Workshops, foundries and fitters' shops move benches and carts by hand over concrete that is littered with hot swarf, weld spatter and oil. They need a **swivel caster wheel** that rolls easily, turns to follow the push and survives that floor. Noise matters little. Four casters carry a loaded cart of up to 300 kg, and on an uneven floor only three of them touch. Carts also cross sills and strike low kerbs, often at a slant. Air temperature is 0 to 40 °C.

The caster bolts under a flat steel frame with M10 bolts, put in from below. Their heads are 17 mm across flats and 6.4 mm high, on washers of 20 by 2 mm. Looseness that comes with wear must be removable with hand tools.

The maker is a general hardware firm with press, machining, welding, moulding and painting shops. Its suppliers offer castings, forgings, cold-headed parts, heat treatment, plating, rubber, plastics, bearings and fasteners.

| Target or limit | Value |
|---|---|
| Yearly volume | 50,000 |
| Load, rolling at 4 km/h | 1,000 N |
| Load at rest, no lasting bend | 2,000 N |
| Slanting kerb at walking pace | no lasting bend |
| Push to start on hard floor | at most 5% of load |
| Swivel | full circle, both ways |
| Up-and-down play of swivel | at most 0.3 mm |
| Overall height | at most 160 mm |
| Swept radius | at most 105 mm |
| Area on frame | at most 125 × 85 mm |
| Four main bolts | 82 to 88 mm by 52 mm |
| Two extra bolts on some frames | 91 mm apart, on the long centre line |
| Turning parts to bolt heads | at least 2 mm |
| Mass | at most 1.8 kg |
| Works cost | at most €6 |

**Design reasoning**

**What the cart does to one caster**

1. **Loads.** 300 kg on three casters is 300 × 9.81 / 3 = 981 N, which agrees with the 1,000 N rolling load. The 2,000 N at rest sizes the pieces. For a slanting kerb I allow about 2,500 N on the wheel, an estimate to be tested.

2. **Wheel size.** I choose a 100 mm wheel. The head and the gap over the wheel take 43.5 mm, so the caster stands 143.5 mm high, inside the 160 mm limit. A 125 mm wheel with the trail chosen below would sweep about 108 mm and break the 105 mm limit. A smaller wheel would roll less easily and climb sills less well.

3. **Trail.** The axle sits 44 mm behind the swivel axis, so that side friction at the floor swings the wheel round. The swept-radius limit would allow nearly 54 mm, but the tipping moment grows with the trail. At 44 mm it is 1,000 × 0.044 = 44 N m rolling and 88 N m at rest.

**A head whose load stands outside its bearing**

4. **Two rows of balls.** The upper row runs on a 51 mm circle, radius 25.5 mm, while the load stands 44 mm out. One row that only pushes down would let the fork tip. A row wide enough to enclose the load would need a radius above 44 mm, but the main bolts' washers begin about 39 mm from the axis. A stem in two bought bearings would work, but needs a machined housing joined to the fork, which the price argues against. So a smaller lower row, on a 28.5 mm circle, holds the fork up on its leading side.

5. **Row loads.** I take each row's push at about three quarters of its radius, 19 and 10.7 mm. The lower row then carries 1,000 × (44 − 19) / (19 + 10.7) = 840 N, and the upper row 1,840 N. At rest both double.

6. **Balls.** The upper row has 19 balls of 7.94 mm; a twentieth would leave only 0.04 mm between neighbours. The lower row has 18 of 4.76 mm; a nineteenth does not fit. The tracks are slightly wider than the balls, with radii of 4.15 and 2.5 mm.

7. **Hard tracks, soft fork.** Tracks pressed straight into the fork would save two pieces, but about 0.4 kg of fork would need hardening and might distort. Instead a flat race ring lies on the fork's crown and a hat-shaped insert rises through both, its flange under the crown. Only about 0.11 kg of turning metal is case-hardened. The insert's 37.5 mm wall in 37.9 mm holes centres ring and fork on each other.

8. **One seat for the upper cup.** Its crest is coined flat and bears on the plate right over the balls. Its floor stays 0.8 mm off the plate, so the two cannot fight over the load. Its skirt ends 1.2 mm above the race ring, which keeps the grease in and sheds swarf.

**Play that doesn't depend on the pressings**

9. **A screwed kingpin.** A riveted pin would add up the scatter of every pressing, for which I allow 1.2 mm either way, against 0.3 mm of permitted play. A lock nut run down until the balls drag, then backed off 30 degrees, leaves 1.75 × 30 / 360 = 0.15 mm. An error of 15 degrees gives 0.07 to 0.22 mm. The same nut takes up wear once the wheel is out.

10. **Pin strength.** At rest the lower row pulls 1,680 N at 10.7 mm off the axis, or 18 N m. At the M12 thread root that is about 22 MPa of tension and 191 MPa of bending, against 640 MPa for class 8.8. The kerb is harsher: 2,500 N pushing level at axle height, 79 mm below the upper track, would load the lower row with 2,500 × 79 / 29.7 = 6,650 N and the pin with about 840 MPa, past yield.

11. **A sunk head.** The plate is dished 4.2 mm, so the 3.6 mm pin head lies 0.6 mm below the frame. A square neck stops the pin turning with the nut.

**Fork and plate from one strip**

12. **4 mm S355 cold-forming strip** serves both, which helps purchasing and price. I estimate about 175 MPa in the fork at rest and 330 MPa at the kerb, against a yield of 355 MPa. The skirt round the leading side stiffens the crown. Behind it the deck drops 2.5 mm and passes 8.1 mm under the main bolt heads.

13. **Fixing.** Slots of 14.5 by 11 mm accept M10 bolts from 80.5 to 89.5 mm apart. Two 11 mm holes take the extra pair.

**A wheel for hot swarf**

14. **Grey iron out to the tread.** Rubber or polyurethane would burn and pick up swarf. Iron needs no tyre, and its greased bore can run directly on a steel sleeve. With friction of 0.15, the bore costs 0.15 × 7 / 50 = 2.1% of the load, and the floor perhaps 1% more. Rolling bearings would lower this, but the target does not need them and the price does not favour them. Six holes in the web save about 60 g.

15. **An axle that cannot pinch.** Hub 38, two washers of 1.5 and 1 mm of float make a 42 mm sleeve. The M10 bolt clamps the legs onto the sleeve, never onto the wheel. The legs are formed 42.6 mm apart and chamfered inside their ends, so the wheel slips in; the nut closes the 0.6 mm.

**Making 50,000 a year**

- *Plate, fork, cups, ring, insert:* blanked and pressed, since the volume pays for dies. This asks for one strip thickness per piece, round bends and cuts along the press stroke. The fork's axle holes are pierced after forming. Both cups, ring and insert are case-hardened, and their tracks stay unpainted.
- *Kingpin:* cold-headed from 23MnB4, thread rolled, hardened and tempered.
- *Wheel:* sand-cast, parted at the web, with 3° draft; tread, hub faces and bore are cut, then it is painted with the bore masked.
- *Sleeve:* turned from drawn tube and zinc plated.
- *Bought:* balls, thrust washers, M10 × 65 axle bolt and both nylon-insert nuts, which suit 0 to 40 °C.

**Building it upside down**

1. Put the kingpin through the plate and stand it on its head.
2. Add the upper cup, grease and 19 balls.
3. Lay on the race ring, then the fork with its legs up, then the insert.
4. Add grease, 18 balls and the lower cup.
5. Run the nut down until the balls drag; back it off half a flat.
6. Grease the sleeve, slide it into the wheel, add the washers and set all between the legs.
7. Fit the bolt, tighten its nut to 15 N m and spin the wheel.

**Check against the brief**

| Target | Verdict |
|---|---|
| 50,000 a year | Met by choice of process |
| 1,000 N rolling | To be tested |
| 2,000 N at rest | To be tested; estimates lie below yield |
| Slanting kerb | Not met by estimate: the kingpin would yield; see below |
| Push to start | To be tested; about 3% expected |
| Full swivel | Met; nothing stops it |
| Play | Met: 0.07 to 0.22 mm |
| Height | Met: 143.5 mm |
| Swept radius | Met: about 95.3 mm, at the tread's corner |
| Area on frame | Met: 110 × 76 mm |
| Main bolts | Met: 80.5 to 89.5 by 52 mm |
| Extra bolts | Met: holes at 91 mm |
| Clearance to heads | Main bolts met: 5.5 mm or more, even with the plate shifted on its bolts. Extra pair met: a 70 mm race ring would leave under 1 mm with washers, so the ring is 64 mm across. That leaves 45.5 − 0.5 − 9.8 − 0.3 − 32 = 2.9 mm beside the heads, even with the plate shifted by 0.5 mm and the upper cup by the 0.3 mm that the kingpin's fits allow |
| Mass | Met: wheel 0.60, fork 0.38, plate 0.24, rest 0.40, about 1.62 kg |
| Cost | Not costed, so €6 isn't shown and needs a costing before release; served by the shared strip, soft fork, plain bore and wheel without a tyre |

The kerb is the weak spot. The fork has little margin there and relies on a tight axle nut: one leg taking the whole side force would pass yield, at an estimated 510 MPa. The corners of the plate's square hole may also yield locally. Both stay open, and the kingpin would pass yield at about 840 MPa, while the brief allows no lasting bend. Before release the fork needs thicker strip or stiffened legs, the kingpin needs a larger thread or a higher strength class, and the kerb's force on the square hole must be worked out and the hole and neck enlarged if it yields. A kerb test on samples then follows.

design.py (build123d, millimetres) builds the pieces and their assembly, and ends with product, the parts list, where each made piece names the folder of its shop programs. Its other words: bodies: what moves as one, the first standing still; joints: a tree, each at 0 in the pose drawn; rolls: how it runs on the floor; order: each copy with the way it comes from, and how far; show: about six seconds of the product at work; stands: false if it is held, hung or bolted down; mounted: what a wall, door or bench holds; along: threaded on before the wire is fixed; carries: the load of its use; yearly: how many are made in a year; spec: the ratings, loads, sizes and flows of such a product.

FILE: design.py
"""Swivel plate caster: an adjustable head with two rows of balls, a pressed fork and a cast iron wheel."""
from itertools import pairwise
from math import acos, atan2, degrees, radians, sin, sqrt, tan

from build123d import *


HEIGHT, OFFSET = 143.5, 44
PLATE_TURN, WHEEL_TURN = 3, 42
WORKING_LOAD, STATIC_LOAD = 1000, 2000  # newtons

# Wheel
WHEEL_D, RIM_T, RIM_EDGE_R, WEB_FILLET = 100, 4, 0.8, 3
WEB_HOLES, WEB_HOLE_D, WEB_PCD = 6, 17.5, 58
TREAD_W, WEB_T, HUB_D, HUB_L, BORE_D, WHEEL_CHAMFER, DRAFT = 32, 6, 24, 38, 14, 0.5, 3
AXLE_Z = WHEEL_D / 2

# Axle: the sleeve is longer than hub and washers, so that the nut can't pinch the wheel
BOLT_D, BOLT_AF, INDENT_D = 10, 17, 14.5
BOLT_L, THREAD_L, PITCH, BOLT_HEAD_H, INDENT_DEPTH = 65, 26, 1.5, 6.4, 0.8  # DIN 601
NUT_AF, NUT_H, COLLAR_D, COLLAR_H = 16, 8.4, 15, 3  # M10 with a nylon insert
WASHER_BORE, WASHER_D, WASHER_T = 14, 20, 1.5  # DIN 988
SLEEVE_D, SLEEVE_BORE, SIDE_FLOAT, CHAMFER = BORE_D - 0.15, 10.2, 1, 0.3
SLEEVE_L = HUB_L + 2 * WASHER_T + SIDE_FLOAT

# Top plate: slots and holes are ISO 273 medium clearance for M10; four bolts go through the slots, heads below
PLATE_L, PLATE_W, PLATE_CORNER_R = 110, 76, 7
PLATE_T = 4
MOUNT_D, SLOT_L, SLOT_PITCH_X, SLOT_PITCH_Y, END_HOLE_PITCH = 11, 14.5, 85, 52, 91
DISH_FLOOR_D, DISH_D, DISH_DEPTH, DISH_BEND_R = 21, 42, 4.2, 4  # sinks the kingpin's head
PLATE_Z = HEIGHT - PLATE_T

# Swivel head: all four ball tracks lie in small hardened pieces, so the fork needs no heat treatment
UPPER_CUP_D, CUP_SKIRT_ANGLE = 66, 65
RING_D, RING_T, RING_EDGE_R = 64, 5, 0.5  # passes beside the heads of the extra bolts
UPPER_CUP_T, CUP_FLOOR_D, CUP_FLOOR_R = 2.5, 22, 8
CUP_COIN = 0.3  # flattens the crest, which bears on the plate over the balls
CUP_FLOOR_GAP = 0.8  # keeps the floor off the plate's dish, so that the crest is the cup's only seat
UPPER_BALLS, UPPER_BALL_D, UPPER_PCD, UPPER_GROOVE_R = 19, 7.94, 51, 4.15
LOWER_BALLS, LOWER_BALL_D, LOWER_PCD, LOWER_GROOVE_R = 18, 4.76, 28.5, 2.5
INSERT_T, INSERT_H, INSERT_BEND_R, INSERT_FLANGE_D, INSERT_HOLE_D, INSERT_PLAY = 2, 9.5, 2, 48, 25, 0.4
INSERT_D = LOWER_PCD + 2 * (LOWER_GROOVE_R + INSERT_T)
LOWER_CUP_D, LOWER_CUP_T, LOWER_GROOVE_W, LOWER_GROOVE_DEPTH, LOWER_LIP_R = 32, 4, 9, 1.25, 6

# Kingpin: its lock nut is run down until the balls drag, then backed off to leave the axial play
PIN_D, PIN_L, PIN_PITCH, PIN_THREAD_L, PIN_HOLE_D = 12, 36, 1.75, 22, 12.3  # M12
PIN_HEAD_D, PIN_HEAD_H, PIN_EDGE_R, PIN_ROOT_R, PIN_TIP_CHAMFER = 20, 3.6, 0.5, 0.2, 0.6
NECK_AF, NECK_HOLE_AF, NECK_L, NECK_R = 12.2, 12.5, 3.8, 3  # a square neck keys the pin to the plate
PIN_NUT_AF, PIN_NUT_H, PIN_COLLAR_D, PIN_COLLAR_H = 18, 10.8, 17, 3.6  # M12 with a nylon insert
BACK_OFF = 30  # degrees, half a flat; the nut's nylon keeps the setting
HEAD_PLAY = PIN_PITCH * BACK_OFF / 360

# Fork
CROWN_Z, DECK_Z, RAMP_X, RAMP_R = 125.5, 123, 27, 13
FORK_T = PLATE_T
SHOULDER_R = 2 * FORK_T  # eased to leave one thickness inside
AXLE_HOLE_D = 10.5  # ISO 273 fine clearance for M10
CROWN_HOLE_D, CROWN_CHAMFER = INSERT_D + INSERT_PLAY, INSERT_BEND_R - INSERT_PLAY / 2
SKIRT_D, SKIRT_Z, TUCK_R = 71.5, 117.5, 15
KNEE_X, KNEE_Z, KNEE_R, LEAD_ANGLE, TRAIL_ANGLE = -18, 108, 20, 36, 6
TOE_Z, TOE_R, HEEL_X, HEEL_Z, HEEL_R = AXLE_Z - 13.5, 9, OFFSET + 14, AXLE_Z - 15.5, 6
TOE_X = KNEE_X + (KNEE_Z - TOE_Z) * tan(radians(LEAD_ANGLE))
LEG_GAP = SLEEVE_L + 0.6  # as formed, so that the wheel slips in; the nut springs the legs onto the sleeve
LEAD_IN, LEAD_IN_L = 1.2, 5  # coined inside the leg ends
LEG_Y = LEG_GAP / 2 + FORK_T

# Heights in the head
PIN_Z = HEIGHT - DISH_DEPTH
UPPER_RACE_Z = PLATE_Z + CUP_COIN - UPPER_CUP_T
RING_RACE_Z = UPPER_RACE_Z - UPPER_BALL_D
INSERT_Z = CROWN_Z - FORK_T - INSERT_T
LOWER_RACE_Z = INSERT_Z + INSERT_H
LOWER_CUP_Z = LOWER_RACE_Z - LOWER_BALL_D - HEAD_PLAY + LOWER_GROOVE_DEPTH

# One face of each round pressing, from the axis outward: (radius, height, bend radius) wherever it runs level
PLATE_UNDERSIDE = [
    (0, -DISH_DEPTH, 0),
    (DISH_FLOOR_D / 2, -DISH_DEPTH, DISH_BEND_R + PLATE_T),
    (DISH_D / 2, 0, DISH_BEND_R),
    ((PLATE_L + PLATE_W) / 2, 0, 0)]
CUP_DEPTH = DISH_DEPTH + CUP_COIN + CUP_FLOOR_GAP
UPPER_CUP_UNDERSIDE = [
    (0, -CUP_DEPTH, 0),
    (CUP_FLOOR_D / 2, -CUP_DEPTH, CUP_FLOOR_R),
    (UPPER_PCD / 2, 0, UPPER_GROOVE_R)]
INSERT_UNDERSIDE = [
    (0, INSERT_H, 0),
    (LOWER_PCD / 2, INSERT_H, LOWER_GROOVE_R),
    (INSERT_D / 2 + INSERT_BEND_R, 0, INSERT_BEND_R + INSERT_T),
    (INSERT_FLANGE_D / 2 + INSERT_H, 0, 0)]
LOWER_CUP_TOP = [
    (0, 0, 0),
    ((LOWER_PCD - LOWER_GROOVE_W) / 2, 0, LOWER_LIP_R),
    (LOWER_PCD / 2, -LOWER_GROOVE_DEPTH, LOWER_GROOVE_R),
    ((LOWER_PCD + LOWER_GROOVE_W) / 2, 0, LOWER_LIP_R),
    (LOWER_CUP_D / 2 + LOWER_GROOVE_W, 0, 0)]

STANDING, HANGING = (Align.CENTER, Align.CENTER, Align.MIN), (Align.CENTER, Align.CENTER, Align.MAX)


def pressing(rows, thickness, side, skirt=None):
    """A round pressing; the metal lies above (LEFT) or below (RIGHT) the face through rows.
    A skirt (angle, radius of its edge) turns down from the last row."""
    with BuildPart() as sheet:
        with BuildSketch(Plane.XZ):
            with BuildLine():
                for (r0, z0, bend0), (r1, z1, bend1) in pairwise(rows):
                    start, end, run, rise = (r0, z0), (r1, z1), r1 - r0, z1 - z0
                    if rise:
                        flank = sqrt(run**2 + rise**2 - 2 * (bend0 + bend1) * abs(rise))
                        slope = 2 * degrees(atan2(rise, run + flank))
                        start = JernArc(start, (1, 0), bend0, slope) @ 1
                        end = JernArc(end, (-1, 0), bend1, slope) @ 1
                    Line(start, end)
                if skirt:
                    (r, z, bend), (angle, edge) = rows[-1], skirt
                    start = JernArc((r, z), (1, 0), bend, -angle) @ 1
                    Line(start, (edge, start.Y - (edge - start.X) * tan(radians(angle))))
                offset(amount=thickness, side=side)
            make_face()
        revolve()
    return sheet.part


def hexagon(across_flats, height):
    """A bolt head or nut, with its corners chamfered."""
    with BuildPart() as head:
        with BuildSketch():
            outline = RegularPolygon(across_flats / 2, 6, major_radius=False)
        extrude(amount=height)
        corner_drop = (outline.radius - across_flats / 2) * tan(radians(30))
        with BuildSketch(Plane.XZ):
            Polygon((0, 0), (across_flats / 2, 0), (outline.radius, corner_drop),
                    (outline.radius, height - corner_drop), (across_flats / 2, height), (0, height), align=None)
        revolve(mode=Mode.INTERSECT)
    return head.part


def make_top_plate():
    with BuildPart() as plate:
        add(pressing(PLATE_UNDERSIDE, PLATE_T, Side.LEFT))
        with BuildSketch():
            RectangleRounded(PLATE_L, PLATE_W, PLATE_CORNER_R)
            with GridLocations(SLOT_PITCH_X, SLOT_PITCH_Y, 2, 2):
                SlotOverall(SLOT_L, MOUNT_D, mode=Mode.SUBTRACT)
            with GridLocations(END_HOLE_PITCH, 0, 2, 1):
                Circle(MOUNT_D / 2, mode=Mode.SUBTRACT)
            RectangleRounded(NECK_HOLE_AF, NECK_HOLE_AF, NECK_R, mode=Mode.SUBTRACT)
        extrude(amount=PLATE_T + DISH_DEPTH, both=True, mode=Mode.INTERSECT)
    return plate.part


def upper_cup_pressing():
    """The upper cup before it is pierced: its crest is coined flat, and its rim is the blank's own square edge."""
    edge = UPPER_CUP_D / 2 - UPPER_CUP_T * sin(radians(CUP_SKIRT_ANGLE))
    with BuildPart() as cup:
        add(pressing(UPPER_CUP_UNDERSIDE, UPPER_CUP_T, Side.LEFT, skirt=(CUP_SKIRT_ANGLE, edge)))
        split(bisect_by=Plane.XY.offset(UPPER_CUP_T - CUP_COIN), keep=Keep.BOTTOM)
    return cup.part


def make_upper_cup():
    with BuildPart() as cup:
        add(upper_cup_pressing())
        Hole(PIN_HOLE_D / 2)
    return cup.part


def ring_pressing(diameter):
    """A disc with the upper balls' groove coined into it."""
    with BuildPart() as disc:
        Cylinder(diameter / 2, RING_T, align=STANDING)
        with Locations((0, 0, RING_RACE_Z - CROWN_Z + UPPER_GROOVE_R)):
            Torus(UPPER_PCD / 2, UPPER_GROOVE_R, mode=Mode.SUBTRACT)
    return disc.part


def make_race_ring():
    with BuildPart() as ring:
        add(ring_pressing(RING_D))
        fillet(ring.edges().group_by(Axis.Z)[-1].sort_by(SortBy.LENGTH)[-1], RING_EDGE_R)  # the cut edge's roll-over
        Hole(CROWN_HOLE_D / 2)
    return ring.part


def make_race_insert():
    """Holds the lower balls. Its flange bears under the crown, and its wall centres the fork on the race ring."""
    with BuildPart() as insert:
        add(pressing(INSERT_UNDERSIDE, INSERT_T, Side.LEFT))
        Cylinder(INSERT_FLANGE_D / 2, 4 * INSERT_H, mode=Mode.INTERSECT)
        Hole(INSERT_HOLE_D / 2)
    return insert.part


def make_lower_cup():
    with BuildPart() as cup:
        add(pressing(LOWER_CUP_TOP, LOWER_CUP_T, Side.RIGHT))
        Cylinder(LOWER_CUP_D / 2, 4 * LOWER_CUP_T, mode=Mode.INTERSECT)
        Hole(PIN_HOLE_D / 2)
    return cup.part


def fork_form(inset):
    """The untrimmed fork as a solid block: its outside at an inset of 0, its inside at FORK_T."""
    base, back, top = HEEL_Z - FORK_T, HEEL_X + FORK_T, CROWN_Z - inset
    slope = degrees(acos(1 - (CROWN_Z - DECK_Z) / (2 * RAMP_R)))
    with BuildPart() as form:
        # Round skirt that tucks in to the legs
        with BuildSketch(Plane.XY.offset(base)) as plan:
            Circle(SKIRT_D / 2 - inset)
            Rectangle(back, 2 * (LEG_Y - inset), align=(Align.MIN, Align.CENTER))
            fillet(plan.vertices().group_by(Axis.X)[-2], TUCK_R + inset)
        extrude(amount=top - base)
        # The flat crown ramps down to the deck behind it
        with BuildSketch(Plane.XZ):
            with BuildLine():
                brow = JernArc((RAMP_X, top), (1, 0), RAMP_R - inset, -slope)
                foot = JernArc(brow @ 1, brow % 1, RAMP_R + inset, slope)
                Polyline(foot @ 1, (back, DECK_Z - inset), (back, HEIGHT), (RAMP_X, HEIGHT), brow @ 0)
            make_face()
        extrude(amount=SKIRT_D, both=True, mode=Mode.SUBTRACT)
        shoulder = form.edges().filter_by_position(Axis.Z, KNEE_Z, HEIGHT).filter_by(Axis.Y, reverse=True)
        fillet(shoulder, SHOULDER_R - inset)
    return form.part


def fork_pressing():
    """The untrimmed fork, with what the last stroke coins into it."""
    with BuildPart() as shell:
        add(fork_form(0))
        add(fork_form(FORK_T), mode=Mode.SUBTRACT)
        # A V under the crown; the hole is pierced along it and keeps a chamfer for the insert's bend
        with BuildSketch(Plane.XZ):
            with Locations((CROWN_HOLE_D / 2, CROWN_Z - FORK_T)):
                RegularPolygon(CROWN_CHAMFER, 4)
        revolve(mode=Mode.SUBTRACT)
        # Lead-in for sleeve and washers
        with BuildSketch(Plane.YZ):
            Polygon((0, 0), (LEG_GAP / 2 + LEAD_IN, 0), (LEG_GAP / 2 + LEAD_IN, HEEL_Z),
                    (LEG_GAP / 2, HEEL_Z + LEAD_IN_L), (0, HEEL_Z + LEAD_IN_L), align=None)
            mirror(about=Plane.YZ)
        extrude(amount=HEEL_X + FORK_T, mode=Mode.SUBTRACT)
    return shell.part


def make_fork():
    top = CROWN_Z + FORK_T
    back_x = HEEL_X - (top - HEEL_Z) * tan(radians(TRAIL_ANGLE))
    with BuildPart() as fork:
        add(fork_pressing())
        # Swept legs and axle holes
        with BuildSketch(Plane.XZ) as side:
            Polygon((-SKIRT_D, top), (-SKIRT_D / 2, SKIRT_Z), (KNEE_X, KNEE_Z), (TOE_X, TOE_Z), (HEEL_X, HEEL_Z),
                    (back_x, top), align=None)
            for height, radius in (KNEE_Z, KNEE_R), (TOE_Z, TOE_R), (HEEL_Z, HEEL_R):
                fillet(min(side.vertices(), key=lambda corner: abs(corner.Y - height)), radius)
            with Locations((OFFSET, AXLE_Z)):
                Circle(AXLE_HOLE_D / 2, mode=Mode.SUBTRACT)
        extrude(amount=SKIRT_D, both=True, mode=Mode.INTERSECT)
        with Locations((0, 0, CROWN_Z)):
            Hole(CROWN_HOLE_D / 2)
    return fork.part


def make_kingpin():
    with BuildPart() as pin:
        Cylinder(PIN_HEAD_D / 2, PIN_HEAD_H, align=STANDING)
        fillet(pin.edges().filter_by(GeomType.CIRCLE), PIN_EDGE_R)
        with BuildSketch():
            RectangleRounded(NECK_AF, NECK_AF, NECK_R)
        extrude(amount=-NECK_L)
        fillet(pin.edges(Select.LAST).group_by(Axis.Z)[-1], PIN_ROOT_R)
        Cylinder(PIN_D / 2, PIN_L, align=HANGING)
        chamfer(pin.edges().sort_by(Axis.Z)[0], PIN_TIP_CHAMFER)
    return pin.part


def make_ball(diameter):
    with BuildPart() as ball:
        Sphere(diameter / 2)
    return ball.part


def make_wheel():
    rim_r = WHEEL_D / 2 - RIM_T
    rim_root = rim_r - (TREAD_W - WEB_T) / 2 * tan(radians(DRAFT))
    hub_root = HUB_D / 2 + (HUB_L - WEB_T) / 2 * tan(radians(DRAFT))
    with BuildPart() as wheel:
        # Hub, web and rim on one side of the parting
        with BuildSketch(Plane.XZ) as half:
            Polygon((BORE_D / 2, 0), (WHEEL_D / 2, 0), (WHEEL_D / 2, TREAD_W / 2), (rim_r, TREAD_W / 2),
                    (rim_root, WEB_T / 2), (hub_root, WEB_T / 2), (HUB_D / 2, HUB_L / 2), (BORE_D / 2, HUB_L / 2),
                    align=None)
            _, web, rim, hub = (level.sort_by(Axis.X) for level in half.vertices().group_by(Axis.Y))
            fillet(web, WEB_FILLET)
            fillet(rim[0], RIM_EDGE_R)
            chamfer([rim[1], hub[0]], WHEEL_CHAMFER)
        revolve()
        # Cast-in holes
        with BuildSketch():
            with PolarLocations(WEB_PCD / 2, WEB_HOLES):
                Circle(WEB_HOLE_D / 2)
        extrude(amount=WEB_T, taper=-DRAFT, mode=Mode.SUBTRACT)
        mirror(about=Plane.XY)
    return wheel.part


def make_axle_sleeve():
    with BuildPart() as sleeve:
        Cylinder(SLEEVE_D / 2, SLEEVE_L)
        chamfer(sleeve.edges().filter_by(GeomType.CIRCLE), CHAMFER)
        Hole(SLEEVE_BORE / 2)
    return sleeve.part


def make_thrust_washer():
    with BuildPart() as washer:
        Cylinder(WASHER_D / 2, WASHER_T, align=STANDING)
        Hole(WASHER_BORE / 2)
    return washer.part


def make_axle_bolt():
    with BuildPart() as bolt:
        Cylinder(BOLT_D / 2, BOLT_L, align=HANGING)
        chamfer(bolt.edges().sort_by(Axis.Z)[0], PITCH / 2)
        add(hexagon(BOLT_AF, BOLT_HEAD_H))
        with BuildSketch(Plane.XY.offset(BOLT_HEAD_H)):
            Circle(INDENT_D / 2)
        extrude(amount=-INDENT_DEPTH, taper=30, mode=Mode.SUBTRACT)
    return bolt.part


def lock_nut(thread, across_flats, height, collar_d, collar_h):
    with BuildPart() as nut:
        Cylinder(collar_d / 2, height + collar_h, align=STANDING)
        fillet(nut.edges().sort_by(Axis.Z)[-1], collar_h / 3)
        add(hexagon(across_flats, height))
        Hole(thread / 2)
    return nut.part


def make_axle_nut():
    return lock_nut(BOLT_D, NUT_AF, NUT_H, COLLAR_D, COLLAR_H)


def make_kingpin_nut():
    return lock_nut(PIN_D, PIN_NUT_AF, PIN_NUT_H, PIN_COLLAR_D, PIN_COLLAR_H)


if __name__ == "__main__":
    upper_ball, lower_ball, washer = make_ball(UPPER_BALL_D), make_ball(LOWER_BALL_D), make_thrust_washer()
    upper_row = Location((0, 0, UPPER_RACE_Z - UPPER_BALL_D / 2)) * PolarLocations(UPPER_PCD / 2, UPPER_BALLS)
    lower_row = Location((0, 0, LOWER_RACE_Z - LOWER_BALL_D / 2)) * PolarLocations(LOWER_PCD / 2, LOWER_BALLS)
    assembly = Compound(children=[
        Location((0, 0, PLATE_Z), (0, 0, PLATE_TURN)) * make_top_plate(),  # Top plate-1
        Location((0, 0, PIN_Z), (0, 0, PLATE_TURN)) * make_kingpin(),  # Kingpin-1
        Location((0, 0, UPPER_RACE_Z)) * make_upper_cup(),  # Upper cup-1
        Location((0, 0, LOWER_CUP_Z)) * make_lower_cup(),  # Lower cup-1
        Location((0, 0, LOWER_CUP_Z - LOWER_CUP_T), (180, 0, 0)) * make_kingpin_nut(),  # Kingpin nut-1
        *[place * upper_ball for place in upper_row],  # Upper ball
        *[place * lower_ball for place in lower_row],  # Lower ball
        Location() * make_fork(),  # Fork-1
        Location((0, 0, CROWN_Z)) * make_race_ring(),  # Race ring-1
        Location((0, 0, INSERT_Z)) * make_race_insert(),  # Race insert-1
        Location((OFFSET, 0, AXLE_Z), (90, 0, WHEEL_TURN)) * make_wheel(),  # Wheel-1
        Location((OFFSET, 0, AXLE_Z), (90, 0, 0)) * make_axle_sleeve(),  # Axle sleeve-1
        Location((OFFSET, -SLEEVE_L / 2, AXLE_Z), (-90, 0, 0)) * washer,  # Thrust washer-1
        Location((OFFSET, SLEEVE_L / 2, AXLE_Z), (90, 0, 0)) * washer,  # Thrust washer-2
        Location((OFFSET, -LEG_Y, AXLE_Z), (90, 0, 0)) * make_axle_bolt(),  # Axle bolt-1
        Location((OFFSET, LEG_Y, AXLE_Z), (-90, 0, 0)) * make_axle_nut(),  # Axle nut-1
    ])

upper_balls = [f"Upper ball-{n + 1}" for n in range(UPPER_BALLS)]
lower_balls = [f"Lower ball-{n + 1}" for n in range(LOWER_BALLS)]
BLACK, IRON_BLACK, BELOW = "#353537 paint", "#29292a paint", [0, 0, -1]
FORMING_STEEL = "structural steel S355"  # the cold-forming strip S355MC

product = {
    "name": "Swivel plate caster with cast iron wheel",
    "yearly": 50000,
    "pieces": {
        "Top plate": {"folder": "top_plate", "material": FORMING_STEEL, "finish": BLACK},
        "Kingpin": {"folder": "kingpin", "material": "bolt steel 23MnB4", "finish": "blackened steel",
                    "threads": [{"male": True, "d": PIN_D, "pitch": PIN_PITCH,
                                 "from": [0, 0, PIN_THREAD_L - PIN_L], "to": [0, 0, -PIN_L]}]},
        "Upper cup": {"folder": "upper_cup", "material": FORMING_STEEL, "finish": BLACK},
        "Race ring": {"folder": "race_ring", "material": FORMING_STEEL, "finish": BLACK},
        "Race insert": {"folder": "race_insert", "material": FORMING_STEEL, "finish": "blackened steel"},
        "Lower cup": {"folder": "lower_cup", "material": FORMING_STEEL, "finish": BLACK},
        "Upper ball": {"bought": f"BALL {UPPER_BALL_D}", "finish": "steel"},
        "Lower ball": {"bought": f"BALL {LOWER_BALL_D}", "finish": "steel"},
        "Fork": {"folder": "fork", "material": FORMING_STEEL, "finish": BLACK},
        "Wheel": {"folder": "wheel", "material": "cast iron", "finish": IRON_BLACK},
        "Axle sleeve": {"folder": "axle_sleeve", "material": "structural steel S355", "finish": "zinc steel"},
        "Thrust washer": {"bought": f"hardened support washer DIN 988, {WASHER_BORE} x {WASHER_D} x {WASHER_T}",
                          "material": "spring steel", "finish": "blackened steel", "grams": 2},
        "Axle bolt": {"bought": f"indented hexagon bolt DIN 601 M{BOLT_D}x{BOLT_L}, class 4.8",
                      "material": "steel", "finish": "blackened steel", "grams": 50,
                      "threads": [{"male": True, "d": BOLT_D, "pitch": PITCH,
                                   "from": [0, 0, THREAD_L - BOLT_L], "to": [0, 0, -BOLT_L]}]},
        "Axle nut": {"bought": f"ISO10511 M{BOLT_D}", "finish": "blackened steel"},
        "Kingpin nut": {"bought": f"ISO10511 M{PIN_D}", "finish": "blackened steel"},
    },
    "bodies": {
        # The loose balls roll round at about half the fork's speed
        "head": ["Top plate-1", "Kingpin-1", "Upper cup-1", "Lower cup-1", "Kingpin nut-1", *upper_balls, *lower_balls],
        # The balls press ring and insert to the crown; the washers float and turn on the sleeve
        "fork": ["Fork-1", "Race ring-1", "Race insert-1", "Axle sleeve-1", "Thrust washer-1", "Thrust washer-2",
                 "Axle bolt-1", "Axle nut-1"],
        "wheel": ["Wheel-1"],
    },
    "joints": [
        {"name": "swivel", "type": "hinge", "on": "head", "moves": "fork", "at": [0, 0, RING_RACE_Z], "axis": [0, 0, 1]},
        {"name": "wheel", "type": "hinge", "on": "fork", "moves": "wheel", "at": [OFFSET, 0, AXLE_Z], "axis": [0, 1, 0]},
    ],

    "rolls": {"along": [-1, 0, 0], "wheels": [["wheel", "Wheel-1"]]},

    # The head is built upside down, with grease on races and sleeve, and its play is set before the wheel goes in
    "order": [
        {"put": ["Top plate-1"]},
        {"put": ["Kingpin-1"], "from": [0, 0, 1], "travel": 50},
        {"put": ["Upper cup-1"], "from": BELOW, "travel": 40},
        *[{"put": [ball], "from": BELOW, "travel": 40} for ball in upper_balls],
        {"put": ["Race ring-1"], "from": BELOW, "travel": 40},
        {"put": ["Fork-1"], "from": BELOW, "travel": 40},
        {"put": ["Race insert-1"], "from": BELOW, "travel": 110},
        *[{"put": [ball], "from": BELOW, "travel": 110} for ball in lower_balls],
        {"put": ["Lower cup-1"], "from": BELOW, "travel": 110},
        {"put": ["Kingpin nut-1"], "from": BELOW, "travel": 110},
        {"group": "sleeved wheel", "steps": [
            {"put": ["Wheel-1"]},
            {"put": ["Axle sleeve-1"], "from": [0, -1, 0], "travel": 50},
            {"put": ["Thrust washer-1"], "from": [0, -1, 0], "travel": 10},
            {"put": ["Thrust washer-2"], "from": [0, 1, 0], "travel": 10}]},
        {"put": ["@sleeved wheel"], "from": BELOW, "travel": 80},
        {"put": ["Axle bolt-1"], "from": [0, -1, 0], "travel": 80},
        {"put": ["Axle nut-1"], "from": [0, 1, 0], "travel": 30},
    ],
    "show": [
        {"move": {"roll": 100}, "seconds": 1.5},
        {"move": {"swivel": 360}, "seconds": 3},
        {"move": {"roll": 200}, "seconds": 1.5},
    ],
    "carries": [{"on": ["Wheel-1"], "newtons": WORKING_LOAD, "way": [0, 0, 1]}],  # the floor's push
    "stands": False,
    "mounted": ["Top plate-1"],
    "spec": {"size": [PLATE_L / 2 + OFFSET + WHEEL_D / 2, None, HEIGHT], "grams": 1600,
             "mates": [["Top plate-1", f"holes {END_HOLE_PITCH}"]],  # the corner slots take the main bolts
             "loads": [{"on": "Wheel-1", "newtons": STATIC_LOAD, "way": [0, 0, 1], "at": [OFFSET, 0, 0]}]},
}
